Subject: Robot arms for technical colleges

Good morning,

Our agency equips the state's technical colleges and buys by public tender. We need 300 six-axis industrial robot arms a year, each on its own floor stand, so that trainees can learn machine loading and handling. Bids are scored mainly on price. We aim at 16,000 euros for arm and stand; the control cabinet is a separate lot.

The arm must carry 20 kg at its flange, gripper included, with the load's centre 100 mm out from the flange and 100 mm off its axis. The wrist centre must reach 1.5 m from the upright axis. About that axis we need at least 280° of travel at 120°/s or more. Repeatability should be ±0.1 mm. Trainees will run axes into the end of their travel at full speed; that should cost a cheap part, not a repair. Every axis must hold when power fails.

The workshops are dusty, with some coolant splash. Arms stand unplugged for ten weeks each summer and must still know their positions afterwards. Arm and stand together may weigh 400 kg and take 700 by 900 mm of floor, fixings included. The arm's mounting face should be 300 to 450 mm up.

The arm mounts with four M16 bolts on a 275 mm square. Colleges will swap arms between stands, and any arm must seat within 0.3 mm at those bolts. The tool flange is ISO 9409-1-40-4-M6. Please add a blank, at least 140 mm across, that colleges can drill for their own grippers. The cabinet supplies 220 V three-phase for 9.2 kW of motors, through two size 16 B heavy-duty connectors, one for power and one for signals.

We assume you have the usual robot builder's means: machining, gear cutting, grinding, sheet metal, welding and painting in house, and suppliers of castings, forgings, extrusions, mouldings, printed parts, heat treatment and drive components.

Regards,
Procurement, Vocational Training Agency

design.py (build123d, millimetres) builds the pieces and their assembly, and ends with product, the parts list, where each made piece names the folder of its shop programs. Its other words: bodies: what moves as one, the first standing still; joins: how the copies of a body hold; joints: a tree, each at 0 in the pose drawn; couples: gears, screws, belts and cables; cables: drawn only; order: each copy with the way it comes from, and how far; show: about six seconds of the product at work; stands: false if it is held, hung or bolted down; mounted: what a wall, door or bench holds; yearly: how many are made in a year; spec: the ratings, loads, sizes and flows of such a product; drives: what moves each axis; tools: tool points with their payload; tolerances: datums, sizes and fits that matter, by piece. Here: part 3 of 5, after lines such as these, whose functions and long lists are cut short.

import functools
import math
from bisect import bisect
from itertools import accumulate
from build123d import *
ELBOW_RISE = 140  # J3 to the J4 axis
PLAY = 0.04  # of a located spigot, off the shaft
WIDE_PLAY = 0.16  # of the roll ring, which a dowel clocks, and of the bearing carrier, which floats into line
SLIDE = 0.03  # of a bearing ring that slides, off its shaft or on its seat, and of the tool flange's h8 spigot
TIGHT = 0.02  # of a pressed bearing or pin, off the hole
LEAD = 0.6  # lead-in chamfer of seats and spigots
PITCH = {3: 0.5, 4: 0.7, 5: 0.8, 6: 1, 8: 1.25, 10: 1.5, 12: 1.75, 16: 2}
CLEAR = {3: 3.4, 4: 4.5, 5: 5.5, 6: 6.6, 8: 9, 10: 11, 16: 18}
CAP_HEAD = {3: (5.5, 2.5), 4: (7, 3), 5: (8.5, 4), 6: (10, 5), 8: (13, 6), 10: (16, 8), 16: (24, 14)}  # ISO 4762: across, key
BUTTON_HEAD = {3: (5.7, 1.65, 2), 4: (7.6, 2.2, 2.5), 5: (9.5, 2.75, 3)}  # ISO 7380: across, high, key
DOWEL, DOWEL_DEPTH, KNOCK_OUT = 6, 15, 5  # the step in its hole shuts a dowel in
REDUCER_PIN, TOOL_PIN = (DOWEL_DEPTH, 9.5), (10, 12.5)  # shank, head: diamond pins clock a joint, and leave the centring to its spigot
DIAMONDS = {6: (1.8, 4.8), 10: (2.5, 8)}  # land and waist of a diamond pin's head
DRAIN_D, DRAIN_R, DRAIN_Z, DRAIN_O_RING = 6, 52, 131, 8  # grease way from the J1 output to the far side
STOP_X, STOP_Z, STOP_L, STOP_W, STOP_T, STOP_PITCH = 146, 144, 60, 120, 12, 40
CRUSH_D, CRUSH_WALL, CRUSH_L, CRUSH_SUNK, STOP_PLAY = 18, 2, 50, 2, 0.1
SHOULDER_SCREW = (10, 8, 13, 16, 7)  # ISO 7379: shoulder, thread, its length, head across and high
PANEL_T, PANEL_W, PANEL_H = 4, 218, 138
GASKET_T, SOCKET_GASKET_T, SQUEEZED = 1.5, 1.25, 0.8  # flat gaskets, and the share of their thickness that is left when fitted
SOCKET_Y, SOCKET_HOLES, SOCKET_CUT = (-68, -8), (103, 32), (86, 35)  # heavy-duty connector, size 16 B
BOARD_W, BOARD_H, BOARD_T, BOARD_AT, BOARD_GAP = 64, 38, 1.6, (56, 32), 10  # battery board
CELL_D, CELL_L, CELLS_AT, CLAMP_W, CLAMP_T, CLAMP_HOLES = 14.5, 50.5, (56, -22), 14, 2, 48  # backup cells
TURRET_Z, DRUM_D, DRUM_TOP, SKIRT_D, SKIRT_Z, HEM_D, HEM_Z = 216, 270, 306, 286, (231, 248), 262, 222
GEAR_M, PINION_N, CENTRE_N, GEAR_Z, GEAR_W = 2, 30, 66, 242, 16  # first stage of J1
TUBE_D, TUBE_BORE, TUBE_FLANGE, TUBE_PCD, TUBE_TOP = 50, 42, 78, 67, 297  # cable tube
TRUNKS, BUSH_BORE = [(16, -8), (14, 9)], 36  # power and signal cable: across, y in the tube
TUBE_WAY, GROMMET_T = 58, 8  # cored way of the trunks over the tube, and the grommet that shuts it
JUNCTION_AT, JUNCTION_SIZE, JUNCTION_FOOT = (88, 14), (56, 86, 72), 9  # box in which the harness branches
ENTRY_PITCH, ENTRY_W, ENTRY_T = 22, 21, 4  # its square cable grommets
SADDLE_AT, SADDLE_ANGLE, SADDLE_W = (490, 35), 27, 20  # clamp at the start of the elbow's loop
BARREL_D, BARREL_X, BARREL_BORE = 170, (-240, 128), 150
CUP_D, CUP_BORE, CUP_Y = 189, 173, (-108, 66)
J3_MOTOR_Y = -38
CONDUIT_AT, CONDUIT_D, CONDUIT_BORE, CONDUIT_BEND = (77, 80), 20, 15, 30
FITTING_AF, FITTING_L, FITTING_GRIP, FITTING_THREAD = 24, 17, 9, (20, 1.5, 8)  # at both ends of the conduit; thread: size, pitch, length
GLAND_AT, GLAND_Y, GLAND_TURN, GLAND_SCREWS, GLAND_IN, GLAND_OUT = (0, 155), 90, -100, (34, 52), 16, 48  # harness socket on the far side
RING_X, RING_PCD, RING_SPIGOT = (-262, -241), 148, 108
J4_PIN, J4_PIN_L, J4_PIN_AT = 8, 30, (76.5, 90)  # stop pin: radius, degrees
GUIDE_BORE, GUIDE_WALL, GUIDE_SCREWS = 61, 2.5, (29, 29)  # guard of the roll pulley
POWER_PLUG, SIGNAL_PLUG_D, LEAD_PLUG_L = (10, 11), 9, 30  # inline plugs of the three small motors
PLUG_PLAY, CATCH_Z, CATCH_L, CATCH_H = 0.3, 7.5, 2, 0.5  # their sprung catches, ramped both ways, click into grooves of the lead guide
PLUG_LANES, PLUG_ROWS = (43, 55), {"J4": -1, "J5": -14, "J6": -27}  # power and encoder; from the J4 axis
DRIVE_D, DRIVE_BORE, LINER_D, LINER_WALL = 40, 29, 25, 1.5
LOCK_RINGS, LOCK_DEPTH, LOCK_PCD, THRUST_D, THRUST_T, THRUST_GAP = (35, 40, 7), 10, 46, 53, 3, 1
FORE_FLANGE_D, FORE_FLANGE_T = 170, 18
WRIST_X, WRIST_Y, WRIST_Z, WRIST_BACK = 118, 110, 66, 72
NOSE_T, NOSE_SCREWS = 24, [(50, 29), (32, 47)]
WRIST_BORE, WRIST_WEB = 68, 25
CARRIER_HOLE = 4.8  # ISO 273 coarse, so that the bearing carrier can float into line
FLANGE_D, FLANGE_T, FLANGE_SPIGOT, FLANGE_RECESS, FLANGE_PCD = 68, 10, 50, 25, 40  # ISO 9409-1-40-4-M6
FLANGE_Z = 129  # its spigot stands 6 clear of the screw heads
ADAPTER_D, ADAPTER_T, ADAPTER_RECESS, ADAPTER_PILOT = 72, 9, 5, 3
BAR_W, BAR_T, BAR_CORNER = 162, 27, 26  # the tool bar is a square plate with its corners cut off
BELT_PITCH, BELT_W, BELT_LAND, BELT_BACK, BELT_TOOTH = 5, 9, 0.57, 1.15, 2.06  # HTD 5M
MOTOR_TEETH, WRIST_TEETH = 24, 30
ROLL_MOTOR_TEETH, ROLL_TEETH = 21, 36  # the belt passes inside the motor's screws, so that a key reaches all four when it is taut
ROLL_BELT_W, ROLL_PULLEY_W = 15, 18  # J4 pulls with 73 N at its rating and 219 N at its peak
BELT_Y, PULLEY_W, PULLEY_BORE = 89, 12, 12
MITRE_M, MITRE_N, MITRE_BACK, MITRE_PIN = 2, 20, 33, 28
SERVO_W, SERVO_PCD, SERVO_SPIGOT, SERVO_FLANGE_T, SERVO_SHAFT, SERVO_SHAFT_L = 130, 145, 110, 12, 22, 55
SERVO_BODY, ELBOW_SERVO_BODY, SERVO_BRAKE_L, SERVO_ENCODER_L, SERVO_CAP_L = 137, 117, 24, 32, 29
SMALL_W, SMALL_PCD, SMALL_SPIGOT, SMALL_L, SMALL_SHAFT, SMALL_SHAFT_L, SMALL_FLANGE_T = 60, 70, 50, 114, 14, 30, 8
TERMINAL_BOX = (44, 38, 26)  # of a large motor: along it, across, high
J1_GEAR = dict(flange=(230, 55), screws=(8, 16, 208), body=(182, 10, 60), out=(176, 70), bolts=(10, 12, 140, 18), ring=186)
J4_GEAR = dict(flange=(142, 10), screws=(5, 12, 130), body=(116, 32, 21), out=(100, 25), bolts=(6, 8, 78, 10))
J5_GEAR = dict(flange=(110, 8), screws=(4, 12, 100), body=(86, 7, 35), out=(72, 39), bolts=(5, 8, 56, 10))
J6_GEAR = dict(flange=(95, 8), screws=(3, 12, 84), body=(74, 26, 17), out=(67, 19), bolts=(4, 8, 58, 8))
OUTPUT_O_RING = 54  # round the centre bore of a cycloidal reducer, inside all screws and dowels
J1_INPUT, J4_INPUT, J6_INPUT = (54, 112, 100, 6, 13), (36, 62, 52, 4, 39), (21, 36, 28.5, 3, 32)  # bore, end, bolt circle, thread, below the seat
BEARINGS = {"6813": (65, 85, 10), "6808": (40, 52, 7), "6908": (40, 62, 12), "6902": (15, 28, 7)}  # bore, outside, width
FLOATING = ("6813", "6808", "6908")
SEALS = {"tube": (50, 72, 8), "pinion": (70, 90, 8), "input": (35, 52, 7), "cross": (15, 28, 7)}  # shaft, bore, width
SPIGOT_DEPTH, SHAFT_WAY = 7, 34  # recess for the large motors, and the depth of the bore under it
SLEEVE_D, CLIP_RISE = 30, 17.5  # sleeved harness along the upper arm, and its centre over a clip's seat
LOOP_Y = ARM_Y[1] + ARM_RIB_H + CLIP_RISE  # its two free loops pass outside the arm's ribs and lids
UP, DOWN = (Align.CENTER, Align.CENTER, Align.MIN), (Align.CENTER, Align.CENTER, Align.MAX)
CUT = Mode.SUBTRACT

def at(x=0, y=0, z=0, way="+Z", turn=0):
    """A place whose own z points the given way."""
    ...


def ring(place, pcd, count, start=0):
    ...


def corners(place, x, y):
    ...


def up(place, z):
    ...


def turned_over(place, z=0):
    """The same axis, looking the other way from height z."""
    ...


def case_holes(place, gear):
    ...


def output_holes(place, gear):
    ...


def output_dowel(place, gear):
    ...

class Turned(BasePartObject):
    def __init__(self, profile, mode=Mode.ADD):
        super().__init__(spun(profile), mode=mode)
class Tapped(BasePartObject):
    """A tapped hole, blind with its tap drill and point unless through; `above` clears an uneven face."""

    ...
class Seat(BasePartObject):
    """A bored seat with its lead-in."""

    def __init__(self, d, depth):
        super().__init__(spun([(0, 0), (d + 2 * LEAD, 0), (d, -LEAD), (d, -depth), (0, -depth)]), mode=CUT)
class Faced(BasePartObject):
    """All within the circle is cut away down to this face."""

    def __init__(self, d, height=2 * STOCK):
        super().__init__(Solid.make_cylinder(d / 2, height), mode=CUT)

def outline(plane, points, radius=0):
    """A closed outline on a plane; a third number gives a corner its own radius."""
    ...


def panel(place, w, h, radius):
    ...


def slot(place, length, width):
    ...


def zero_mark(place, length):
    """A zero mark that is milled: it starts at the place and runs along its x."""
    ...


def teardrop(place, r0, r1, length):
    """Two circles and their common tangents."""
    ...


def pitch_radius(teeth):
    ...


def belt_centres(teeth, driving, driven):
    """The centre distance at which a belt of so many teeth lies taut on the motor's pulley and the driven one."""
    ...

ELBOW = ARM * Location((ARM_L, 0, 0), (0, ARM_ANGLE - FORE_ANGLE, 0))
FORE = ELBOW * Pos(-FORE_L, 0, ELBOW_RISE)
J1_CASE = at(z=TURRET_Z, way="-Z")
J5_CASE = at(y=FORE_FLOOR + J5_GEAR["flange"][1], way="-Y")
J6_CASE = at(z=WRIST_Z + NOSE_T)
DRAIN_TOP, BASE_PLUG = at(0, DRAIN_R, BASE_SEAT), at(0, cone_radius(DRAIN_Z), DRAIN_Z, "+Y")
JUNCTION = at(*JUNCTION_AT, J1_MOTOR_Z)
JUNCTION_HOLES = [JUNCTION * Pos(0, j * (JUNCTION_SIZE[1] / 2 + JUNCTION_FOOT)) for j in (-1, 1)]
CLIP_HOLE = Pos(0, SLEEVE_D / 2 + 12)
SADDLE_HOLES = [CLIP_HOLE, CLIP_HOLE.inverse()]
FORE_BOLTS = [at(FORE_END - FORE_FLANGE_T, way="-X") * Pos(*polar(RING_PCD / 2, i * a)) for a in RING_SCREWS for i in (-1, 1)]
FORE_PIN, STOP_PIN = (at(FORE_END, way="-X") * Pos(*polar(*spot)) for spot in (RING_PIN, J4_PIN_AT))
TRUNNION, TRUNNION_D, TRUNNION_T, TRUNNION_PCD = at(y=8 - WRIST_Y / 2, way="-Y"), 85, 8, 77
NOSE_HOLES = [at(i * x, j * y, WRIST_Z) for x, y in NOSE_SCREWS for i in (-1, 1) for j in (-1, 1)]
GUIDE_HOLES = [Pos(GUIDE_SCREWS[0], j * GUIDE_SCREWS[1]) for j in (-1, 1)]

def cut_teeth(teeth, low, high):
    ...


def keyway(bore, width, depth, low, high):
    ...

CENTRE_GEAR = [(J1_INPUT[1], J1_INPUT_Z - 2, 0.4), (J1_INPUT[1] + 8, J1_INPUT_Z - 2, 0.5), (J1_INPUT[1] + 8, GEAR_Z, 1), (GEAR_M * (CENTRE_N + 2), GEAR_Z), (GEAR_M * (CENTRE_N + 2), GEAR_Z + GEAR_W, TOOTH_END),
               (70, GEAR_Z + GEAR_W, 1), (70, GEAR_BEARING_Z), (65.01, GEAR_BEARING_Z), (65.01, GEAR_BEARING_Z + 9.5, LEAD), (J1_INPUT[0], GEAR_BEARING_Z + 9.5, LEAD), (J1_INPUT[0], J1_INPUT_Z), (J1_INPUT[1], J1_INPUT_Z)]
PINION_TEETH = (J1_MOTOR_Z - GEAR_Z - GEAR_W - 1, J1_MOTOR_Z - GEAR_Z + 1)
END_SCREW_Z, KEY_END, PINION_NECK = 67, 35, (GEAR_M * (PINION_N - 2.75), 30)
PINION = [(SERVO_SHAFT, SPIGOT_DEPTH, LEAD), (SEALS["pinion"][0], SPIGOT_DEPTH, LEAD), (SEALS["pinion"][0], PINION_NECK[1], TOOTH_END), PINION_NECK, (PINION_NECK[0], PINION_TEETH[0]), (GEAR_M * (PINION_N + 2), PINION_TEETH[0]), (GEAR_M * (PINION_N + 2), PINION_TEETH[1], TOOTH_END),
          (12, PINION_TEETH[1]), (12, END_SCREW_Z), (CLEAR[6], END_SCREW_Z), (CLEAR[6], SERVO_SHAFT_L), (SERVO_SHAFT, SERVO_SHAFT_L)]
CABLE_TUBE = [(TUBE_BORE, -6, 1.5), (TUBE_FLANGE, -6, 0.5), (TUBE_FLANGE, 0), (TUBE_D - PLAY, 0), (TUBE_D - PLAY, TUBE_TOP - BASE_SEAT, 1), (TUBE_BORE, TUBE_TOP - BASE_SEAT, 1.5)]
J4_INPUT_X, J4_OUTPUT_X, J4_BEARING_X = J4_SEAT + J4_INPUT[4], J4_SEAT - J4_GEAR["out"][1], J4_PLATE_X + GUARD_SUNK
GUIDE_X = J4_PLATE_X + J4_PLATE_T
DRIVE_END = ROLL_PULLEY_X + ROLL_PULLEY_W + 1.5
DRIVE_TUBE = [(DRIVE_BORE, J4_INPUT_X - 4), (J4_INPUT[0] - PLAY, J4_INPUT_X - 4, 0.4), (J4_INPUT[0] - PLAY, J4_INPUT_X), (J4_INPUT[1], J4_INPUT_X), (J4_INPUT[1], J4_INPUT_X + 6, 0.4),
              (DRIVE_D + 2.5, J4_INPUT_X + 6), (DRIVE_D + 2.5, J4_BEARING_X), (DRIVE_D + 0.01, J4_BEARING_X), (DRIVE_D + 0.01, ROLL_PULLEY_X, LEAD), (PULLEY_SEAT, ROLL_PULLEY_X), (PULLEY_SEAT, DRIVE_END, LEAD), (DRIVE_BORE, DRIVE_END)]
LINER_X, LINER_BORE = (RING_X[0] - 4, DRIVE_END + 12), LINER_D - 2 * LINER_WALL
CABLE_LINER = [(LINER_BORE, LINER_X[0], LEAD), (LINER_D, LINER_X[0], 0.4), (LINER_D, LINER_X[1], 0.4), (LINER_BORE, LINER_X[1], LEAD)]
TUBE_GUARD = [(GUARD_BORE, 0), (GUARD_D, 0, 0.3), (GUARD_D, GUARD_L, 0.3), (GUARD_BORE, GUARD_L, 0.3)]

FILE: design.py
ROLL_RING = [(LINER_D + 0.1, RING_X[0] - 4, LEAD), (RING_SPIGOT - WIDE_PLAY, RING_X[0] - 4, LEAD), (RING_SPIGOT - WIDE_PLAY, RING_X[0]), (BARREL_D, RING_X[0], 0.5), (BARREL_D, RING_X[1], 0.5),
             (J4_GEAR["body"][0] + 3, RING_X[1]), (J4_GEAR["body"][0] + 3, J4_OUTPUT_X + 3), (J4_GEAR["out"][0], J4_OUTPUT_X + 3, LEAD), (J4_GEAR["out"][0], J4_OUTPUT_X), (LINER_D + 0.1, J4_OUTPUT_X)]
TRUNNION_BEARINGS, TRUNNION_END = (-11, 11), 27
CROSS_SEAT = BEARINGS["6902"][1] - TIGHT / 2
TRUNNION_SEAT = BEARINGS["6908"][0] - SLIDE  # the support bearing slides on it, 1 clear of the shoulder: only the J5 reducer holds the wrist along its axis
TRUNNION_BODY = [(CROSS_SEAT, -11, 0.4), (40, -11, 0.5), (40, -5), (WRIST_BORE - PLAY, -5, LEAD), (WRIST_BORE - PLAY, 0), (TRUNNION_D, 0, 0.3), (TRUNNION_D, TRUNNION_T, 0.3), (46, TRUNNION_T), (46, 12),
                 (TRUNNION_SEAT, 12), (TRUNNION_SEAT, TRUNNION_END, LEAD), (CROSS_SEAT, TRUNNION_END, LEAD), (CROSS_SEAT, 11), (24, 11), (24, -4), (CROSS_SEAT, -4)]
CARRIER = [(62 - TIGHT, -6, LEAD), (J5_GEAR["body"][0] - WIDE_PLAY, -6, LEAD), (J5_GEAR["body"][0] - WIDE_PLAY, 0), (J5_GEAR["flange"][0], 0, 0.4), (J5_GEAR["flange"][0], J5_GEAR["flange"][1], 0.4), (56, J5_GEAR["flange"][1]), (56, 6), (62 - TIGHT, 6)]
PULLEY_Y, CIRCLIP_Y, MITRE_FRONT = BELT_Y - PULLEY_W / 2, 65, 16
CROSS_SHAFT = [(0, MITRE_FRONT), (12 - 0.02, MITRE_FRONT, 0.5), (12 - 0.02, MITRE_BACK), (18, MITRE_BACK), (18, MITRE_BACK + 3), (15.01, MITRE_BACK + 3), (15.01, PULLEY_Y, LEAD),
               (PULLEY_BORE - 0.02, PULLEY_Y), (PULLEY_BORE - 0.02, PULLEY_Y + PULLEY_W - 0.5, 0.4), (0, PULLEY_Y + PULLEY_W - 0.5)]

J6_INPUT_Z, J6_OUTPUT_Z = J6_CASE.position.Z - J6_INPUT[4], J6_CASE.position.Z + J6_GEAR["out"][1]
GEAR_STUB = [(0, MITRE_FRONT), (12 - 0.02, MITRE_FRONT, 0.5), (12 - 0.02, MITRE_BACK), (19, MITRE_BACK, 0.4), (19, J6_INPUT_Z - 5), (J6_INPUT[1], J6_INPUT_Z - 5, 0.4), (J6_INPUT[1], J6_INPUT_Z),
             (J6_INPUT[0] - PLAY, J6_INPUT_Z), (J6_INPUT[0] - PLAY, J6_INPUT_Z + 4, LEAD), (0, J6_INPUT_Z + 4)]
TOOL_FLANGE = [(0, J6_OUTPUT_Z - 3), (30 - PLAY, J6_OUTPUT_Z - 3, LEAD), (30 - PLAY, J6_OUTPUT_Z), (FLANGE_D, J6_OUTPUT_Z, 0.4), (FLANGE_D, J6_OUTPUT_Z + FLANGE_T, 0.4), (FLANGE_SPIGOT - SLIDE, J6_OUTPUT_Z + FLANGE_T),
               (FLANGE_SPIGOT - SLIDE, FLANGE_Z, 0.5), (FLANGE_RECESS, FLANGE_Z, LEAD), (FLANGE_RECESS, FLANGE_Z - 6), (0, FLANGE_Z - 6)]
ADAPTER_Z = FLANGE_Z - ADAPTER_RECESS
BAR_Z = ADAPTER_Z + ADAPTER_T
ADAPTER = [(0, FLANGE_Z), (FLANGE_SPIGOT, FLANGE_Z), (FLANGE_SPIGOT, ADAPTER_Z, LEAD), (ADAPTER_D, ADAPTER_Z, 0.5), (ADAPTER_D, BAR_Z, 0.5),
           (FLANGE_RECESS - PLAY, BAR_Z), (FLANGE_RECESS - PLAY, BAR_Z + ADAPTER_PILOT, LEAD), (0, BAR_Z + ADAPTER_PILOT)]
PULLEY_KEY = (4, 1.8, 8)  # width, depth in the hub, length


def pulley_d(teeth):
    return round(2 * (pitch_radius(teeth) - BELT_LAND), 2)


WRIST_PULLEY = [(PULLEY_BORE, 0, 0.3), (pulley_d(WRIST_TEETH), 0), (pulley_d(WRIST_TEETH), PULLEY_W), (PULLEY_BORE, PULLEY_W, 0.3)]
ROLL_PULLEY = [(LOCK_RINGS[0], 0, 0.4), (pulley_d(ROLL_TEETH), 0), (pulley_d(ROLL_TEETH), ROLL_PULLEY_W), (LOCK_RINGS[1], ROLL_PULLEY_W, 0.3),
               (LOCK_RINGS[1], ROLL_PULLEY_W - LOCK_DEPTH), (LOCK_RINGS[0], ROLL_PULLEY_W - LOCK_DEPTH)]
THRUST_NOSE = LOCK_DEPTH - LOCK_RINGS[2] + THRUST_GAP
THRUST_RING = [(LOCK_RINGS[0] + 0.1, -THRUST_NOSE, 0.3), (LOCK_RINGS[1] - 0.1, -THRUST_NOSE, 0.3), (LOCK_RINGS[1] - 0.1, 0), (THRUST_D, 0, 0.3), (THRUST_D, THRUST_T, 0.3), (LOCK_RINGS[0] + 0.1, THRUST_T, 0.3)]
LOCK_HOLES, THRUST_HOLES = ring(at(z=ROLL_PULLEY_W), LOCK_PCD, 6, 180 / ROLL_TEETH), ring(at(z=THRUST_T), LOCK_PCD, 6, 180 / ROLL_TEETH)  # each under a tooth
CIRCLIPS = {15: (14.3, 1, 2.2, 3.6)}  # DIN 471: groove, thick, back, lug
GROOVE_W, GROOVE_DEPTH = 3.4, 2.2


def belt_grooves(teeth, low, width, first=0):
    with BuildSketch(Plane.XY.offset(low)) as grooves:
        with PolarLocations(pulley_d(teeth) / 2, teeth, first):
            SlotOverall(2 * GROOVE_DEPTH, GROOVE_W)
            Rectangle(GROOVE_DEPTH, GROOVE_W, align=(Align.MIN, Align.CENTER))
    extrude(grooves.sketch, width, mode=CUT)


def circlip_groove(shaft, z):
    groove, width = CIRCLIPS[shaft][0], CIRCLIPS[shaft][1] + 0.1
    Turned([(groove, z), (shaft + 1, z), (shaft + 1, z + width), (groove, z + width)], mode=CUT)


def make_centre_gear():
    with BuildPart() as gear:
        Turned(CENTRE_GEAR)
        cut_teeth(CENTRE_N, GEAR_Z, GEAR_Z + GEAR_W)
        with PolarLocations(J1_INPUT[2] / 2, 6):
            Cylinder(CLEAR[6] / 2, 2 * DRUM_TOP, mode=CUT)
    return gear.part


def make_pinion():
    with BuildPart() as pinion:
        Turned(PINION)
        cut_teeth(PINION_N, *PINION_TEETH)
        Turned([(0, KEY_END), (SERVO_SHAFT + 6.4, KEY_END), (SERVO_SHAFT + 6.4, KEY_END + 3), (0, KEY_END + 3)], mode=CUT)  # chip room of the keyway
        keyway(SERVO_SHAFT, 6, 2.8, 0, KEY_END)
    return pinion.part


def make_cable_tube():
    with BuildPart() as tube:
        Turned(CABLE_TUBE)
        with PolarLocations(TUBE_PCD / 2, 4):
            Hole(CLEAR[4] / 2, 8)
    return tube.part


def make_drive_tube():
    with BuildPart() as tube:
        Turned(DRIVE_TUBE)
        with Locations(ring(at(z=J4_INPUT_X + 6), J4_INPUT[2], 6)):
            Hole(CLEAR[4] / 2, 7)
    return tube.part


def make_tube_guard():
    with BuildPart() as guard:
        Turned(TUBE_GUARD)
    return guard.part


def make_cable_liner():
    with BuildPart() as liner:
        Turned(CABLE_LINER)
    return liner.part


GUIDE_PLUGS = {f"{joint} {use} plug": Pos(lane, row) for joint, row in PLUG_ROWS.items() for use, lane in zip(("power", "encoder"), PLUG_LANES)}
GUIDE_MOUTH, GUIDE_EAR_T = LINER_X[1] - GUIDE_X + 0.5, 3


def make_lead_guide():
    """Shuts the roll pulley off from the wrist leads, holds their plugs, and steadies the liner, whose edge its round mouth covers."""
    outside, roof, bush, (w, h) = GUIDE_BORE + 2 * GUIDE_WALL, DRIVE_END + 7.5 - GUIDE_X, LINER_D + 0.8, POWER_PLUG
    with BuildPart() as guide:
        Turned([(0, 0), (outside, 0), (outside, roof + GUIDE_WALL, 1), (bush + 10, roof + GUIDE_WALL), (bush + 10, GUIDE_MOUTH + 6), (0, GUIDE_MOUTH + 6)])
        for hole in GUIDE_HOLES:
            extrude(slot(hole * Rot(0, 0, math.degrees(math.atan2(hole.position.Y, hole.position.X))) * Pos(-7), 24, 10), GUIDE_EAR_T)
        near, far, top, bottom = PLUG_LANES[0] - w / 2 - 2, PLUG_LANES[1] + SIGNAL_PLUG_D / 2 + 2, PLUG_ROWS["J4"] + h / 2 + 2, PLUG_ROWS["J6"] - h / 2 - 2
        extrude(outline(Plane.XY, [(20, top), (far, top), (far, bottom), (near, bottom), (near, -20), (20, -20)], 2), LEAD_PLUG_L / 2)
        Turned([(0, 0), (GUIDE_BORE, 0), (GUIDE_BORE, roof), (bush, roof, LEAD), (bush, GUIDE_MOUTH), (LINER_BORE - 1, GUIDE_MOUTH), (LINER_BORE - 1, GUIDE_MOUTH + 6), (0, GUIDE_MOUTH + 6)], mode=CUT)
        fillet(guide.faces().sort_by(Axis.Z)[-1].inner_wires()[0].edges(), 5)
        Box(outside, outside, roof, align=(Align.MAX, Align.CENTER, Align.MIN), mode=CUT)  # way for the belt
        with Locations([(PLUG_LANES[0], row) for row in PLUG_ROWS.values()]):
            Box(w + PLUG_PLAY, h + PLUG_PLAY, LEAD_PLUG_L, align=UP, mode=CUT)
            with Locations((0, 0, CATCH_Z)):
                Box(w + 2 * CATCH_H + PLUG_PLAY, h + PLUG_PLAY, CATCH_L, mode=CUT)
        with Locations([(PLUG_LANES[1], row) for row in PLUG_ROWS.values()]):
            Faced(SIGNAL_PLUG_D + PLUG_PLAY, LEAD_PLUG_L)
            with Locations((0, 0, CATCH_Z)):
                Cylinder((SIGNAL_PLUG_D + PLUG_PLAY) / 2 + CATCH_H, CATCH_L, mode=CUT)
        with Locations(GUIDE_HOLES):
            Hole(CLEAR[4] / 2, GUIDE_EAR_T)
    return guide.part


ROLL_AXIS = at(z=ELBOW_RISE, way="+X")  # in the elbow; z of the pieces on it is the elbow's x
FORE_IN_ROLL = (ELBOW * ROLL_AXIS).inverse() * FORE
RING_BOLTS = output_holes(at(z=RING_X[0] - 4, way="-Z"), J4_GEAR)
RING_MARK = at(0, -BARREL_D / 2, RING_X[1], turn=-90)  # zero mark


def make_roll_ring():
    with BuildPart() as roll:
        Turned(ROLL_RING)
        with Locations(RING_BOLTS):
            Hole(CLEAR[6] / 2, 20)
        with Locations([FORE_IN_ROLL * bolt * Pos(0, 0, -FORE_FLANGE_T) for bolt in FORE_BOLTS]):
            Tapped(8, RING_X[1] - RING_X[0], through=True)
        with Locations(FORE_IN_ROLL * FORE_PIN):
            Hole((DOWEL - TIGHT) / 2, 30)
        with Locations(FORE_IN_ROLL * STOP_PIN):
            Hole((J4_PIN - TIGHT) / 2, 30)
        extrude(slot(RING_MARK * Pos(1.5), 6, 3), -8, mode=CUT)
    return roll.part


def make_trunnion():
    with BuildPart() as trunnion:
        Turned(TRUNNION_BODY)
        with PolarLocations(TRUNNION_PCD / 2, 6):
            Hole(CLEAR[4] / 2, 20)
            Faced(CLEAR[4], TRUNNION_T)
    return trunnion.part


def make_bearing_carrier():
    with BuildPart() as carrier:
        Turned(CARRIER)
        with Locations(case_holes(at(z=J5_GEAR["flange"][1]), J5_GEAR)):
            Hole(CARRIER_HOLE / 2, 10)
    return carrier.part


CROSS_PIN = at(0, 0, MITRE_PIN, "+X")
CROSS_KEY = at(PULLEY_BORE / 2 - 2.5, 0, BELT_Y, "+X")


def make_cross_shaft():
    with BuildPart() as shaft:
        Turned(CROSS_SHAFT)
        circlip_groove(15, CIRCLIP_Y)
        extrude(slot(CROSS_KEY, PULLEY_KEY[2], PULLEY_KEY[0]), 5, mode=CUT)
        with Locations(CROSS_PIN):
            Cylinder(2, 20, mode=CUT)
        with Locations(at(z=CROSS_SHAFT[-1][1])):
            Tapped(4, 10)
    return shaft.part


def make_gear_stub():
    with BuildPart() as stub:
        Turned(GEAR_STUB)
        with Locations(CROSS_PIN):
            Cylinder(2, 20, mode=CUT)
        with Locations(ring(at(z=J6_INPUT_Z), J6_INPUT[2], 6)):
            Hole(CLEAR[3] / 2, 6)
    return stub.part


def make_wrist_pulley():
    with BuildPart() as pulley:
        Turned(WRIST_PULLEY)
        belt_grooves(WRIST_TEETH, 0, PULLEY_W)
        keyway(PULLEY_BORE, *PULLEY_KEY[:2], 0, PULLEY_W)
    return pulley.part


def make_roll_pulley():
    with BuildPart() as pulley:
        Turned(ROLL_PULLEY)
        belt_grooves(ROLL_TEETH, 0, ROLL_PULLEY_W)
        with Locations(LOCK_HOLES):
            Tapped(3, 9)
    return pulley.part


def make_thrust_ring():
    with BuildPart() as thrust:
        Turned(THRUST_RING)
        with Locations(THRUST_HOLES):
            Hole(CLEAR[3] / 2, THRUST_T)
    return thrust.part


NOSE_MARK, FLANGE_MARK = J6_CASE * at(-J6_GEAR["flange"][0] / 2 - 3, turn=180), at(3 - FLANGE_D / 2, 0, J6_OUTPUT_Z + FLANGE_T, turn=180)  # zero marks of J6


def make_wrist_nose():
    with BuildPart() as nose:
        extrude(panel(at(z=WRIST_Z), WRIST_X, WRIST_Y, 10), NOSE_T)
        with Locations(J6_CASE):
            Seat(J6_GEAR["body"][0], NOSE_T)
        with Locations(case_holes(J6_CASE, J6_GEAR)):
            Tapped(3, 9)
        with Locations(NOSE_HOLES):
            Faced(CLEAR[5], NOSE_T)
        zero_mark(NOSE_MARK, 10)
    return nose.part


TOOL_HOLES = ring(at(z=FLANGE_Z), FLANGE_PCD, 4)
TOOL_DOWEL = at(z=FLANGE_Z, turn=45) * Pos(FLANGE_PCD / 2)


def make_tool_flange():
    with BuildPart() as flange:
        Turned(TOOL_FLANGE)
        with Locations(output_holes(at(z=J6_OUTPUT_Z + FLANGE_T), J6_GEAR)):
            Hole(CLEAR[4] / 2, FLANGE_T)
        with Locations(TOOL_HOLES):
            Tapped(6, FLANGE_Z - J6_OUTPUT_Z, through=True)
        with Locations(TOOL_DOWEL):
            Hole((DOWEL - TIGHT) / 2, TOOL_PIN[0])
            Hole(KNOCK_OUT / 2, FLANGE_Z - J6_OUTPUT_Z)
        zero_mark(FLANGE_MARK, 4)
    return flange.part


def make_tool_adapter():
    with BuildPart() as adapter:
        Turned(ADAPTER)
        with Locations(TOOL_HOLES):
            Faced(CLEAR[6], ADAPTER_T)
        with Locations(TOOL_DOWEL):
            Faced(DOWEL, ADAPTER_T)
    return adapter.part


BAR_SEAT = BAR_T - 8
BAR_SEATS = [up(hole, BAR_Z - FLANGE_Z + BAR_SEAT) for hole in TOOL_HOLES]
BAR_FACE, BAR_DOWEL, BAR_DOWEL_DEPTH = at(z=BAR_Z, way="-Z"), turned_over(TOOL_DOWEL, BAR_Z - FLANGE_Z), 9


def bar_slab():
    with BuildPart() as slab:
        with Locations(at(z=BAR_Z)):
            Box(BAR_W, BAR_W, BAR_T, align=UP)
        chamfer(slab.edges().filter_by(Axis.Z), BAR_CORNER)
    return slab.part


def make_tool_bar():
    with BuildPart() as bar:
        add(bar_slab())
        with Locations(BAR_SEATS):
            Faced(11, BAR_T)
            Hole(CLEAR[6] / 2, BAR_SEAT)
        with Locations(BAR_FACE):
            Seat(FLANGE_RECESS, ADAPTER_PILOT + 1)
        with Locations(BAR_DOWEL):
            Hole(DOWEL / 2, BAR_DOWEL_DEPTH)
    return bar.part


# ================================================================ bought: fasteners, bearings, seals
def key_socket(key, z, depth):
    with BuildSketch(Plane.XY.offset(z)) as hexagon:
        RegularPolygon(key / 2, 6, major_radius=False)
    extrude(hexagon.sketch, -depth, mode=CUT)


@functools.cache
def make_screw(standard, size, length):
    shank = [(0, -length), (size, -length, 0.5 * PITCH[size]), (size, 0)]
    with BuildPart() as screw:
        if standard == "ISO4762":
            across, key = CAP_HEAD[size]
            Turned([*shank, (across, 0), (across, size, 0.1 * size), (0, size)])
            key_socket(key, size, 0.55 * size)
        elif standard == "ISO7380":
            across, high, key = BUTTON_HEAD[size]
            Turned([*shank, (across, 0), (across, 0.15 * high), (0.9 * across, 0.45 * high), (0.7 * across, 0.78 * high), (0.45 * across, high), (0, high)])
            key_socket(key, high, 0.6 * high)
        else:
            Turned([*shank, (0, 0)])
            key_socket(size / 2, 0, 0.4 * size)
    return screw.part


@functools.cache
def make_turned(*profile):
    with BuildPart() as piece:
        Turned(list(profile))
    return piece.part


def make_ring(bore, outside, width):
    return make_turned((bore, 0), (outside, 0), (outside, width), (bore, width))


def make_dowel(d, length):
    return make_turned((0, 0), (d, 0, 0.1 * d), (d, length, 0.1 * d), (0, length))


def make_round_pin(shank, head, d, play):
    return make_turned((0, -head), (d - play, -head, 1), (d - play, 0), (d, 0), (d, shank, 0.3), (0, shank))


def make_diamond_pin(shank, head, d=DOWEL, play=TIGHT):
    """Its head is relieved along x, toward the spigot or the round pin."""
    land, waist = DIAMONDS[d]
    with BuildPart() as pin:
        Turned([(0, -head), (d - play, -head, 1), (d - play, 0), (0, 0)])
        half = [(land / 2, -d / 2), (waist / 2, 0), (land / 2, d / 2), (0, d)]
        extrude(outline(Plane.XY, [(i * x, i * y) for i in (1, -1) for x, y in half]), -head, mode=Mode.INTERSECT)
        Turned([(0, 0), (d, 0), (d, shank, 0.3), (0, shank)])
    return pin.part


def make_spring_pin(d, length):
    with BuildPart() as pin:
        with Locations((0, 0, -length / 2)):
            Cylinder(d / 2, length)
            chamfer(pin.edges().filter_by(GeomType.CIRCLE), 0.75, 0.1 * d)
            Cylinder(0.3 * d, length, mode=CUT)
        with Locations((0, -d / 2, -length / 2)):
            Box(0.12 * d, d, length, mode=CUT)
    return pin.part


def make_bearing_ring(name, outer):
    bore, outside, width = BEARINGS[name]
    race, ball = bore + 0.32 * (outside - bore) + 0.1 * outer, (outside - bore) / 6
    row = [(race, width / 2 + ball), (race + 2 * ball, width / 2), (race, width / 2 - ball)] if name in FLOATING else []
    return make_turned(*[(outside if outer else bore, z, 0.45) for z in (0, width)], (race, width), *row, (race, 0))


def make_lip_seal(name):
    shaft, bore, w = SEALS[name]
    return make_turned((bore, 0, 0.5), (bore, w, 0.5), (bore - 3.6, w), (bore - 3.6, 0.28 * w), (shaft + 0.6 * w, 0.28 * w), (shaft + 0.6 * w, 0.95 * w), (shaft + 0.4 * w, 0.95 * w), (shaft, 0.72 * w), (shaft + 0.44 * w, 0))


O_CORD, O_GROOVE = 2, (2.7, 1.6)


def make_o_ring(bore):
    with BuildPart() as o_ring:
        Torus((bore + O_CORD) / 2, O_CORD / 2)
    return o_ring.part


def o_groove(bore, z, way):
    """A face groove at z, sunk the given way."""
    middle, (width, depth) = bore + O_CORD, O_GROOVE
    Turned([(middle - width, z), (middle + width, z), (middle + width, z + way * depth), (middle - width, z + way * depth)], mode=CUT)


def make_buffer(d, height, size, stud):
    return make_turned((0, -stud), (size, -stud, 0.5), (size, 0), (d, 0), (d, height, 1.5), (0, height))


def make_tube_bush():
    """Rounds the lower rim of the J1 tube. The trunks slide and turn in it."""
    with BuildPart() as bush:
        Turned([(BUSH_BORE, -3), (TUBE_D - 1, -3), (TUBE_D - 1, 0), (TUBE_BORE + TIGHT, 0), (TUBE_BORE + TIGHT, 10, 1), (BUSH_BORE, 10, 1)])
        fillet(bush.faces().sort_by(Axis.Z)[0].inner_wires()[0].edges(), 5)
    return bush.part


def make_grommet():
    """Turns with the turret, keeps the trunks off the tube's upper rim, and keeps dirt out of the base."""
    with BuildPart() as grommet:
        Turned([(0, 0), (TUBE_WAY + 0.6, 0, 1), (TUBE_WAY + 0.6, GROMMET_T), (0, GROMMET_T)])
        for across, lane in TRUNKS:
            with Locations((0, lane)):
                Hole(across / 2)
    return grommet.part


def make_block(w, h, length):
    with BuildPart() as block:
        Box(w, h, length, align=UP)
    return block.part


def plug_catch(across):
    return [(across, CATCH_Z - CATCH_L / 2), (across + 2 * CATCH_H, CATCH_Z), (across, CATCH_Z + CATCH_L / 2)]


def make_power_plug(code):
    """A mated pair. Its key stands at another place for each code, so that no half fits another axis's."""
    w, h = POWER_PLUG
    with BuildPart() as plug:
        Box(w, h, LEAD_PLUG_L, align=UP)
        extrude(outline(Plane.XZ, [(i * across / 2, z) for i in (1, -1) for across, z in plug_catch(w)[::i]]), h / 4, both=True)
        with Locations((3 * (code - 1), h / 2, LEAD_PLUG_L / 2)):
            Box(1.5, 2, LEAD_PLUG_L / 2, align=UP, mode=CUT)
    return plug.part


def make_signal_plug(code):
    """A mated pair, keyed likewise."""
    with BuildPart() as plug:
        Turned([(0, 0), (SIGNAL_PLUG_D, 0, 0.5), *plug_catch(SIGNAL_PLUG_D), (SIGNAL_PLUG_D, LEAD_PLUG_L, 0.5), (0, LEAD_PLUG_L)])
        with Locations(at(turn=120 * code) * Pos(0, SIGNAL_PLUG_D / 2, LEAD_PLUG_L / 2)):
            Box(1.5, 2, LEAD_PLUG_L / 2, align=UP, mode=CUT)
    return plug.part


def make_shoulder_screw():
    (shoulder, size, length, across, high), grip = SHOULDER_SCREW, STOP_T + STOP_PLAY
    with BuildPart() as screw:
        Turned([(0, -length), (size, -length, LEAD), (size, 0), (shoulder, 0), (shoulder, grip), (across, grip), (across, grip + high, LEAD), (0, grip + high)])
        key_socket(shoulder / 2, grip + high, 4)
    return screw.part


def make_key():
    with BuildPart() as key:
        extrude(slot(at(), PULLEY_KEY[2], PULLEY_KEY[0]), PULLEY_KEY[0])
    return key.part


def make_circlip(shaft):
    groove, thick, back, lug = CIRCLIPS[shaft]
    with BuildPart() as clip:
        with BuildSketch():
            with Locations((-0.2 * back, 0)):
                Circle(groove / 2 + 0.8 * back)
            with Locations([(groove / 2 + 0.45 * lug, j * 0.9 * lug) for j in (-1, 1)]):
                Circle(0.5 * lug)
                Circle(0.22 * lug, mode=CUT)
            Circle(groove / 2, mode=CUT)
            Rectangle(groove, 0.9 * lug, align=(Align.MIN, Align.CENTER), mode=CUT)
        extrude(amount=thick)
    return clip.part


def make_standoff():
    with BuildPart() as post:
        with BuildSketch():
            RegularPolygon(2.75, 6, major_radius=False)
        extrude(amount=BOARD_GAP)
        Cylinder(1.5, PANEL_T, align=DOWN)
        with Locations(at(z=BOARD_GAP)):
            Hole(1.5, 7)
    return post.part


def make_p_clip():
    with BuildPart() as clip:
        with BuildSketch(Plane.YZ):
            with Locations((0, CLIP_RISE)):
                Circle(CLIP_RISE)
            Rectangle(SLEEVE_D / 2 + 20, 2, align=(Align.MIN, Align.MIN))
            with Locations((0, CLIP_RISE)):
                Circle(SLEEVE_D / 2, mode=CUT)
        extrude(amount=7.5, both=True)
        with Locations(CLIP_HOLE):
            Hole(CLEAR[6] / 2, 5)
            Faced(CLEAR[6], 3)
    return clip.part


def make_saddle():
    with BuildPart() as saddle:
        with BuildSketch(Plane.YZ):
            with Locations((0, CLIP_RISE)):
                Circle(CLIP_RISE)
            Rectangle(2 * CLIP_RISE, CLIP_RISE, align=(Align.CENTER, Align.MIN))
            Rectangle(SLEEVE_D + 38, 2, align=(Align.CENTER, Align.MIN))
            with Locations((0, CLIP_RISE)):
                Circle(SLEEVE_D / 2, mode=CUT)
        extrude(amount=SADDLE_W / 2, both=True)
        with Locations(SADDLE_HOLES):
            Faced(CLEAR[6], 3)
    return saddle.part


# ================================================================ bought: motors (flange face at z = 0, shaft along +z, plugs toward +x)
TIE_PCD, TIE_ANGLE, SERVO_O_RING = 134, 28, 116
MAIN_BOX_Z, ELBOW_BOX_Z = 35 - SERVO_BODY, CUP_Y[0] - FITTING_L - CONDUIT_BEND - J3_MOTOR_Y
BOX_ENTRY = at(CONDUIT_AT[0], -TERMINAL_BOX[1] / 2, ELBOW_BOX_Z, "-Y")  # thread for the conduit, in the side of the J3 motor's box
ELBOW_PLUG, ELBOW_PLUG_OUTLET = at(47, 0, -ELBOW_SERVO_BODY - SERVO_BRAKE_L - 23, "+X"), at(0, 0, 24, "-X")  # on the side of its encoder


def notched_square(width, notch, radius):
    """A motor's section: the corners are open, so that a key reaches the flange screws."""
    half = width / 2
    quarter = [(half, half - notch, 2), (half - notch, half - notch, radius), (half - notch, half, 2)]
    return outline(Plane.XY, [(*[(x, y), (-y, x), (-x, -y), (y, -x)][k], r) for k in range(4) for x, y, r in quarter])


def shaft_key(d, width, low, high, proud):
    with Locations(at(d / 2 + proud - width / 2, 0, low)):
        Box(width, width - 0.02, high - low, align=UP)


@functools.cache
def make_servo_stator(length, box_z, conduit=False):
    with BuildPart() as stator:
        with BuildSketch():
            Rectangle(SERVO_W, SERVO_W)
            Circle(82.5, mode=Mode.INTERSECT)
        extrude(amount=-SERVO_FLANGE_T)
        extrude(notched_square(SERVO_W - 1, 21.5, 6), -length)
        with Locations([at(turn=a) * Pos(SERVO_W / 2, y, -SERVO_FLANGE_T - 3) for a in (90, 180, 270) for y in (-33, -24, 24, 33)]):
            Box(4, 3, length - SERVO_FLANGE_T - 22, align=DOWN, mode=CUT)  # flutes of the housing
        with Locations(at(SERVO_W / 2 - 1, 0, box_z, "+X")):
            Box(*TERMINAL_BOX, align=UP)
        with Locations(corners(at(SERVO_W / 2 - 1 + TERMINAL_BOX[2], 0, box_z, "+X"), 33, 27)):
            Cylinder(2.7, 1.5, align=UP)
        if conduit:
            with Locations(BOX_ENTRY):
                Cylinder(FITTING_THREAD[0] / 2, FITTING_THREAD[2] + 3, align=DOWN, mode=CUT)
        Turned([(0, 0), (SERVO_SPIGOT - PLAY, 0), (SERVO_SPIGOT - PLAY, 6, LEAD), (0, 6)])
        Turned([(0, 7), (25.1, 7), (25.1, -20), (67, -20), (67, 16 - length), (25.1, 16 - length), (25.1, -length), (0, -length)], mode=CUT)
        o_groove(SERVO_O_RING, 0, -1)
        with PolarLocations(SERVO_PCD / 2, 4, 45):
            Hole(CLEAR[8] / 2, SERVO_FLANGE_T)
    return stator.part


@functools.cache
def make_servo_brake(length):
    with BuildPart() as brake:
        with BuildSketch(Plane.XY.offset(-length)):
            Circle(58)
            for a in (0, 90):
                RectangleRounded(SERVO_W - 4, 44, 3, rotation=a)
        extrude(amount=-SERVO_BRAKE_L)
        with Locations(at(z=-length)):
            Turned([(0, 0), (84, 0), (84, -9), (25.1, -9), (25.1, -SERVO_BRAKE_L), (0, -SERVO_BRAKE_L)], mode=CUT)
    return brake.part


@functools.cache
def make_servo_encoder(length):
    top = -length - SERVO_BRAKE_L
    with BuildPart() as encoder:
        with BuildSketch(Plane.XY.offset(top)):
            Rectangle(94, 94)
            Circle(53, mode=Mode.INTERSECT)
        extrude(amount=-SERVO_ENCODER_L)
        with BuildSketch(Plane.XY.offset(top - SERVO_ENCODER_L)):
            Circle(35.5)
            with PolarLocations(36, 21, 36, 302.4):
                Rectangle(6, 4.5)  # ribs
            Rectangle(48, 34, align=(Align.MIN, Align.CENTER))
        extrude(amount=-SERVO_CAP_L)
        with Locations(at(z=top)):
            Cylinder(26, SERVO_ENCODER_L + 12, align=DOWN, mode=CUT)
    return encoder.part


@functools.cache
def make_servo_screws(length):
    """The bright heads of the motor's own tie and cap screws."""
    with BuildPart() as heads:
        with Locations(ring(at(z=-length, way="-Z"), TIE_PCD, 4, TIE_ANGLE)):
            Turned([(0, 0), (10, 0), (10, 6, 0.6), (4.5, 6), (4.5, 3), (0, 3)])
        with Locations(ring(at(z=-length - SERVO_BRAKE_L - SERVO_ENCODER_L, way="-Z"), 94, 4, 45)):
            Turned([(0, 0), (7, 0), (7, 3, 0.8), (2.5, 3), (2.5, 1.5), (0, 1.5)])
    return heads.part


@functools.cache
def make_servo_rotor(length):
    disc = -length - SERVO_BRAKE_L - SERVO_ENCODER_L + 6
    with BuildPart() as rotor:
        Turned([(6, SERVO_SHAFT_L), (SERVO_SHAFT - 0.02, SERVO_SHAFT_L, LEAD), (SERVO_SHAFT - 0.02, 5), (25, 5), (25, -20.2), (66, -20.2), (66, 16.2 - length), (25, 16.2 - length), (25, -length - 2),
                (82, -length - 2), (82, -length - 7), (25, -length - 7), (25, disc + 12), (10, disc + 12), (10, disc), (44, disc), (44, disc - 2), (0, disc - 2), (0, SERVO_SHAFT_L - 17), (6, SERVO_SHAFT_L - 17)])
        shaft_key(SERVO_SHAFT, 6, 10, KEY_END - 2, 2.5)
    return rotor.part


ENCODER_PLUG = at(48, 0, -SERVO_BODY - SERVO_BRAKE_L - SERVO_ENCODER_L - SERVO_CAP_L / 2, "+X")
PLUG_OUTLET = at(0, 0, 25, "-X")


@functools.cache
def make_encoder_plug():
    with BuildPart() as plug:
        Box(25, 25, 3, align=UP)
        Turned([(0, 3), (19, 3), (19, 8), (22, 8), (22, 17), (18, 17), (18, 34, 3), (0, 34)])
        with Locations(PLUG_OUTLET):
            Cylinder(7, 14, align=UP)
    return plug.part

@functools.cache
def make_plug_boot():
    """The black boot of an encoder plug, and the dust cap that hangs on it."""
    with BuildPart() as boot:
        with Locations(PLUG_OUTLET):
            Turned([(0, 14), (18, 14), (18, 26), (11, 30), (0, 30)])
        with Locations(up(PLUG_OUTLET, 16) * at(way="-Y")):
            Cylinder(1.2, 20, align=UP)
        with Locations(up(PLUG_OUTLET, 16) * Pos(0, -26) * Rot(0, 135, 0)):
            Turned([(0, -3.5), (19, -3.5, 1), (19, 3.5), (16, 3.5), (16, -1.5), (0, -1.5)])
    return boot.part


def make_elbow_plug():
    with BuildPart() as plug:
        Box(17, 20, 3, align=UP)
        Turned([(0, 3), (13, 3), (13, 7), (16, 7), (16, 15), (14, 15), (14, 31, 2), (0, 31)])
        with Locations(ELBOW_PLUG_OUTLET):
            Cylinder(5, 14, align=UP)
    return plug.part


SMALL_PLUGS = [(SMALL_W / 2 + 5.5, -52), (SMALL_W / 2 + 5.5, -96)]  # outlets of the flying leads: power and brake; encoder


@functools.cache
def make_small_stator():
    with BuildPart() as stator:
        extrude(panel(at(), SMALL_W, SMALL_W, 4), -SMALL_FLANGE_T)
        extrude(notched_square(SMALL_W, 9, 3), 26 - SMALL_L)
        with Locations(at(z=26 - SMALL_L)):
            Turned([(0, 0), (SMALL_W - 1, 0), (SMALL_W - 1, -26, 2), (0, -26)])  # encoder cap
        with Locations([(x - 1, 0, z) for x, z in SMALL_PLUGS]):
            Box(13, 20, 16)
        Turned([(0, 0), (SMALL_SPIGOT - PLAY, 0), (SMALL_SPIGOT - PLAY, 3, 0.5), (0, 3)])
        Turned([(0, 4), (15.1, 4), (15.1, -12), (31, -12), (31, -62), (15.1, -62), (15.1, -70), (41, -70), (41, -75), (15.1, -75), (15.1, -100), (0, -100)], mode=CUT)
        with PolarLocations(SMALL_PCD / 2, 4, 45):
            Hole(CLEAR[4] / 2, SMALL_FLANGE_T)
    return stator.part


@functools.cache
def make_small_rotor():
    with BuildPart() as rotor:
        Turned([(0, SMALL_SHAFT_L), (SMALL_SHAFT - 0.02, SMALL_SHAFT_L, 0.5), (SMALL_SHAFT - 0.02, 3), (15, 3), (15, -12.2), (30, -12.2), (30, -61.8), (15, -61.8), (15, -71), (40, -71), (40, -74), (15, -74), (15, -99), (0, -99)])
        shaft_key(SMALL_SHAFT, 5, 8, SMALL_SHAFT_L - 2, 2)
    return rotor.part


# ================================================================ bought: reducers (seat at z = 0, output toward +z)
def spigot(seat):
    """A ground h7 pilot."""
    return seat - PLAY


def reducer_case(gear, bore):
    """The case with its main bearing; `bore` is the (diameter, z) profile round the input."""
    (across, thick), (body, below, above), out = gear["flange"], gear["body"], gear["out"][0] + 0.1
    with BuildPart() as case:
        Turned([(spigot(body), -below, LEAD), (spigot(body), 0), (across, 0, 0.5), (across, thick, 0.5), (spigot(body), thick), (spigot(body), above, LEAD), (out, above), (out, 3), *bore])
        with Locations(case_holes(at(z=thick), gear)):
            Hole(CLEAR[gear["screws"][0]] / 2, thick)
        if "ring" in gear:
            o_groove(gear["ring"], 0, 1)
    return case.part


def reducer_output(gear, bore):
    across, face = gear["out"]
    with BuildPart() as output:
        Turned([(bore, 3.1), (across, 3.1), (across, face - 6), (spigot(across), face - 6), (spigot(across), face, LEAD), (bore, face, 0.4)])
        with Locations(output_holes(at(z=face), gear)):
            Hole(gear["bolts"][0] / 2, gear["bolts"][3])
        if "ring" in gear:
            o_groove(OUTPUT_O_RING, face, -1)
            with Locations(output_dowel(at(z=face), gear)):
                Hole(DOWEL / 2, 10)
        if gear is J1_GEAR:
            with Locations(ring(at(z=face), TUBE_PCD, 4)):
                Hole(2, 10)
            with Locations(J1_CASE.inverse() * turned_over(DRAIN_TOP)):
                Hole(DRAIN_D / 2, face - 10)
                o_groove(DRAIN_O_RING, 0, -1)
    return output.part


def hollow_input(spec, sleeve, reach):
    """A hollow input shaft, with six threads in its end."""
    bore, end, pcd, size, below = spec
    with BuildPart() as shaft:
        Turned([(bore, -below, 0.4), (end - PLAY, -below, 0.4), (end - PLAY, 14 - below), (sleeve, 14 - below), (sleeve, reach), (bore, reach)])
        with Locations(ring(at(z=-below, way="-Z"), pcd, 6)):
            Hole(size / 2, 12)
    return shaft.part


def input_bore(gear, spec, sleeve):
    return [(sleeve + 0.1, 3), (sleeve + 0.1, 14.1 - spec[4]), (spec[1] + 0.1, 14.1 - spec[4]), (spec[1] + 0.1, -gear["body"][1])]


def gear_bore(gear):
    return [(24.1, 3), (24.1, 8 - gear["body"][1]), (42, 8 - gear["body"][1]), (42, -gear["body"][1])]


def make_input_gear(length):
    """The input gear of a cycloidal reducer, bored and keyed for the motor; in the motor's frame."""
    with BuildPart() as gear:
        Turned([(SERVO_SHAFT, SPIGOT_DEPTH, 0.5), (SEALS["input"][0], SPIGOT_DEPTH, LEAD), (SEALS["input"][0], SERVO_SHAFT_L + 6, 2), (24, SERVO_SHAFT_L + 6), (24, length, 1),
                (12, length), (12, END_SCREW_Z), (CLEAR[6], END_SCREW_Z), (CLEAR[6], SERVO_SHAFT_L), (SERVO_SHAFT, SERVO_SHAFT_L)])
        keyway(SERVO_SHAFT, 6, 2.8, 0, KEY_END)
    return gear.part


J5_SHOULDER = J5_CASE.position.Y - PULLEY_Y


def make_pitch_input():
    with BuildPart() as shaft:
        Turned([(4, J5_SHOULDER - PULLEY_W + 0.5), (PULLEY_BORE - 0.02, J5_SHOULDER - PULLEY_W + 0.5, 0.4), (PULLEY_BORE - 0.02, J5_SHOULDER), (17, J5_SHOULDER), (17, -2), (30, -2), (30, 2.5), (17, 2.5),
                (17, 30), (0, 30), (0, J5_SHOULDER), (4, J5_SHOULDER)])
        shaft_key(PULLEY_BORE, PULLEY_KEY[0], J5_SHOULDER - 10, J5_SHOULDER - 2, 1.5)
    return shaft.part


# ================================================================ bought: belts, pulleys, bevel pair
def make_belt(teeth, driving, driven, width=BELT_W):
    """Drawn in place: the driven pulley at the origin, the motor's on +x, a tooth on -x."""
    big, small, centres = pitch_radius(driven), pitch_radius(driving), belt_centres(teeth, driving, driven)
    a = math.asin((big - small) / centres)
    wrap, run, length = big * (math.pi / 2 + a), centres * math.cos(a), teeth * BELT_PITCH

    def point(s, h):
        s, side = (s, 1) if (s := s % length) <= length / 2 else (length - s, -1)
        if s < wrap:
            return -(big + h) * math.cos(s / big), side * (big + h) * math.sin(s / big)
        if s < wrap + run:
            return (big + h) * math.sin(a) + (s - wrap) * math.cos(a), side * ((big + h) * math.cos(a) - (s - wrap) * math.sin(a))
        t = (length / 2 - s) / small
        return centres + (small + h) * math.cos(t), side * (small + h) * math.sin(t)

    tooth = [(-1.75, 0), (-1.3, 1.25), (-0.5, BELT_TOOTH), (0.5, BELT_TOOTH), (1.3, 1.25), (1.75, 0)]
    with BuildPart() as belt:
        extrude(teardrop(at(), big + BELT_BACK, small + BELT_BACK, centres), width / 2, both=True)
        extrude(Face(Wire.make_polygon([point(k * BELT_PITCH + u, 0.02 - BELT_LAND - depth) for k in range(teeth) for u, depth in tooth])), width, both=True, mode=CUT)
    return belt.part


MOTOR_HUB_L, MOTOR_FLANGE_T, BELT_ROOM = 7, 1.2, 1.6
MOTOR_SET_SCREW = at(0, SMALL_SHAFT / 2 + 6, MOTOR_HUB_L / 2, "+Y")


@functools.cache
def make_motor_pulley(teeth, width=BELT_W):
    across, low, high = pulley_d(teeth), MOTOR_HUB_L + MOTOR_FLANGE_T, MOTOR_HUB_L + MOTOR_FLANGE_T + width + BELT_ROOM
    rim = round(across) + 6
    with BuildPart() as pulley:
        Turned([(SMALL_SHAFT, 0, 0.3), (28, 0), (28, MOTOR_HUB_L), (rim, MOTOR_HUB_L), (rim, low), (across, low), (across, high), (rim, high), (rim, high + MOTOR_FLANGE_T), (SMALL_SHAFT, high + MOTOR_FLANGE_T)])
        belt_grooves(teeth, low, high - low)
        keyway(SMALL_SHAFT, 5, 2.3, 0, 30)
        with Locations(MOTOR_SET_SCREW):
            Cylinder(2, 14, mode=CUT)
    return pulley.part


@functools.cache
def make_mitre_gear():
    """Straight teeth, the apex of the pitch cone at the origin, the first tooth on +x."""
    cone = MITRE_M * MITRE_N / math.sqrt(2)
    inner, root, base = 1 - 8 / cone, cone - 1.25 * MITRE_M, cone * math.cos(math.radians(20))
    involute = lambda r: math.tan(a := math.acos(min(base / r, 1))) - a
    flank = [(r, (math.pi * MITRE_M / 2 - 0.2) / (2 * cone) + involute(cone) - involute(r)) for r in (root - 0.6, base, cone - 0.7, cone + 0.6, cone + MITRE_M)]
    spot = lambda r, a=0: Vector(r * math.cos(a) / math.sqrt(2), r * math.sin(a), cone * math.sqrt(2) - r * math.cos(a) / math.sqrt(2))  # on the back cone
    heel = [spot(r, a) for r, a in flank] + [spot(r, -a) for r, a in flank[::-1]]
    foot = spot(root)
    with BuildPart() as gear:
        Turned([(12, MITRE_FRONT), (2 * foot.X * inner - 2, MITRE_FRONT), (2 * foot.X * inner, foot.Z * inner), (2 * foot.X, foot.Z), (30, foot.Z + foot.X - 15), (30, MITRE_BACK), (12, MITRE_BACK)])
        with PolarLocations(0, MITRE_N):
            add(Solid.make_loft([Wire.make_polygon([p * f for p in heel]) for f in (inner + 0.01, 0.99)], ruled=True))
        with Locations(CROSS_PIN):
            Cylinder(2, 40, mode=CUT)
    return gear.part


# ================================================================ bought: electrics
def make_socket_housing(trunk):
    with BuildPart() as housing:
        extrude(panel(at(), 43, 114, 4), 5)
        extrude(panel(at(), 43, 93, 6), 27)
        extrude(panel(at(z=27), 36, 85, 3), -8, mode=CUT)
        extrude(panel(at(), SOCKET_CUT[1] - 1, SOCKET_CUT[0] - 2, 2.5), -14)  # contact insert
        with Locations([(0, j * 16, -14) for j in (-1, 1)]):  # grip frame, which clamps the trunk
            Box(12, 2, 34, align=DOWN)
        with Locations(at(z=-40)):
            Box(trunk + 8, 34, 8, align=DOWN)
            Cylinder(trunk / 2, 8, align=DOWN, mode=CUT)
        with Locations([(x, y, 19) for x in (-9, 0, 9) for y in range(-35, 36, 10)]):
            Hole(1.6, 6)
        with Locations(corners(at(z=5), *SOCKET_HOLES[::-1])):
            Hole(CLEAR[4] / 2, 5)
    return housing.part


def make_socket_gasket():
    with BuildPart() as gasket:
        extrude(panel(at(), 43, 114, 4), SOCKET_GASKET_T)
        extrude(panel(at(), *SOCKET_CUT[::-1], 2), SOCKET_GASKET_T, mode=CUT)
        with Locations(corners(at(), *SOCKET_HOLES[::-1])):
            Hole(CLEAR[4] / 2)
    return gasket.part


def make_socket_lever():
    with BuildPart() as lever:
        for i in (-1, 1):
            cheek = [(-40, 7, 5), (40, 7, 5), (40, 33, 6), (24, 33, 4), (20, 21, 5), (-20, 21, 5), (-24, 33, 4), (-40, 33, 6)]
            extrude(outline(Plane.YZ.offset(i * 22.75), cheek), 1.25, both=True)
            with Locations([at(i * 24, y, 14, "+X" if i > 0 else "-X") for y in (-28, 28)]):
                Cylinder(4, 2, align=UP)
    return lever.part


TAG_T, TAG_BARREL, TAG_REACH = 0.8, 4, (7, 11.8)


def make_earth_lug():
    with BuildPart() as lug:
        with BuildSketch():
            Circle(4.25)
            Rectangle(TAG_REACH[0] + 0.6, 3.4, align=(Align.MIN, Align.CENTER))
            Circle(2.15, mode=CUT)
        extrude(amount=TAG_T)
        with BuildSketch(Plane.YZ.offset(TAG_REACH[0])):
            with Locations((0, TAG_BARREL / 2)):
                Circle(TAG_BARREL / 2)
                Circle(TAG_BARREL / 2 - TAG_T, mode=CUT)
        extrude(amount=TAG_REACH[1] - TAG_REACH[0])
    return lug.part


ENTRIES = [at(-JUNCTION_SIZE[0] / 2, (column + 0.5) * ENTRY_PITCH - JUNCTION_SIZE[1] / 2, JUNCTION_SIZE[2] / 2 + row * ENTRY_PITCH, "-X") for column, row in ((0, -1), (0, 0), (0, 1), (1, 1), (2, 1))]
JUNCTION_OUTLET = at(0, JUNCTION_SIZE[1] / 2, JUNCTION_SIZE[2] / 2, "+Y")


def make_junction():
    """A split box without terminals: its grommets grip the sleeves, and the cores pass through uncut."""
    with BuildPart() as junction:
        extrude(panel(at(), *JUNCTION_SIZE[:2], 0.5), JUNCTION_SIZE[2])
        extrude(panel(at(), 24, JUNCTION_SIZE[1] + 2 * JUNCTION_FOOT + 12, 4), 4)
        with Locations(ENTRIES):
            Box(ENTRY_W, ENTRY_W, ENTRY_T, align=UP)
        with Locations(JUNCTION_OUTLET):
            Box(2 * ENTRY_W, 2 * ENTRY_W, ENTRY_T, align=UP)
        with Locations([JUNCTION.inverse() * hole for hole in JUNCTION_HOLES]):
            Faced(CLEAR[5], 4)
    return junction.part


def make_harness_socket():
    """A flanged elbow without contacts: its nut grips the sleeve, and its insert the nine leads that go on."""
    high, bend, tube = LOOP_Y - GLAND_Y, 30, 38
    with BuildPart() as socket:
        extrude(panel(at(), GLAND_SCREWS[0] + 10, GLAND_SCREWS[1] + 10, 5), 4)
        Turned([(0, -GLAND_IN), (31.8, -GLAND_IN, 1), (31.8, 4), (tube + 4, 4), (tube + 4, 20, 1), (tube, 20), (tube, high - bend), (0, high - bend)])
        with BuildSketch(Plane.XY.offset(high - bend)):
            Circle(tube / 2)
        revolve(axis=Axis((-bend, 0, high - bend), (0, -1, 0)), revolution_arc=90)
        with Locations(at(-bend, 0, high, "-X")):
            Turned([(0, 0), (tube + 4, 0, 1), (tube + 4, GLAND_OUT - bend, 2), (0, GLAND_OUT - bend)])
        with Locations(corners(at(z=4), *GLAND_SCREWS)):
            Hole(CLEAR[4] / 2, 4)
    return socket.part


def make_conduit_fitting():
    (size, _, length), seat = FITTING_THREAD, FITTING_L - FITTING_GRIP
    barb = [(CONDUIT_D, seat + 5.6), (CONDUIT_D - 1.6, seat + 3.4), (CONDUIT_D, seat + 3.4)]  # its sprung claws catch behind the conduit's last rib; one ring
    with BuildPart() as fitting:
        Turned([(CONDUIT_BORE, -length), (size, -length, 0.8), (size, 0), (FITTING_AF - 0.5, 0), (FITTING_AF - 0.5, FITTING_L, LEAD), (CONDUIT_D, FITTING_L, 0.4), *barb, (CONDUIT_D, seat), (CONDUIT_BORE, seat)])
        with BuildSketch():
            RegularPolygon(FITTING_AF / 2, 6, major_radius=False, rotation=30)
            Circle(size / 2, mode=CUT)
        extrude(amount=5)
    return fitting.part


CONDUIT_DROP = CONDUIT_AT[1] - CONDUIT_BEND - TERMINAL_BOX[1] / 2 - FITTING_L


def conduit_spot(degrees, further=0):
    """On the conduit's centre line, from the mouth of the fitting in the housing."""
    return Pos(CONDUIT_BEND) * Rot(0, degrees, 0) * Pos(-CONDUIT_BEND, 0, further)


def make_conduit():
    """Corrugated conduit, bent from the fitting in the housing to that in the J3 motor's terminal box."""
    root = CONDUIT_BORE + 1.2
    ribs = [conduit_spot(0, z) for z in (-7, -2)] + [conduit_spot(a) for a in range(6, 90, 11)] + [conduit_spot(90, z) for z in range(1, 22, 5)]
    with BuildPart() as conduit:
        with BuildSketch():
            Circle(root / 2)
            Circle(CONDUIT_BORE / 2, mode=CUT)
        revolve(axis=Axis((CONDUIT_BEND, 0, 0), (0, 1, 0)), revolution_arc=90)
        for start, length in ((conduit_spot(0, -FITTING_GRIP), FITTING_GRIP), (conduit_spot(90), CONDUIT_DROP + FITTING_GRIP)):
            with Locations(start):
                Turned([(CONDUIT_BORE, 0), (root, 0), (root, length), (CONDUIT_BORE, length)])
        with Locations(ribs):
            Turned([(root - 0.6, -1.3), (CONDUIT_D, -1.3, 0.5), (CONDUIT_D, 1.3, 0.5), (root - 0.6, 1.3)])
    return conduit.part


def make_cell():
    return make_turned((0, -CELL_L / 2), (CELL_D, -CELL_L / 2, 0.4), (CELL_D, CELL_L / 2 - 1.2, 0.4), (5, CELL_L / 2 - 1.2), (5, CELL_L / 2), (0, CELL_L / 2))


# ================================================================ where everything sits
def each(frame, places, z=0):
    return [up(frame * place, z) for place in places]


ROLL = ELBOW * ROLL_AXIS
PANEL_LIFT, SOCKET_LIFT = SQUEEZED * GASKET_T, SQUEEZED * SOCKET_GASKET_T
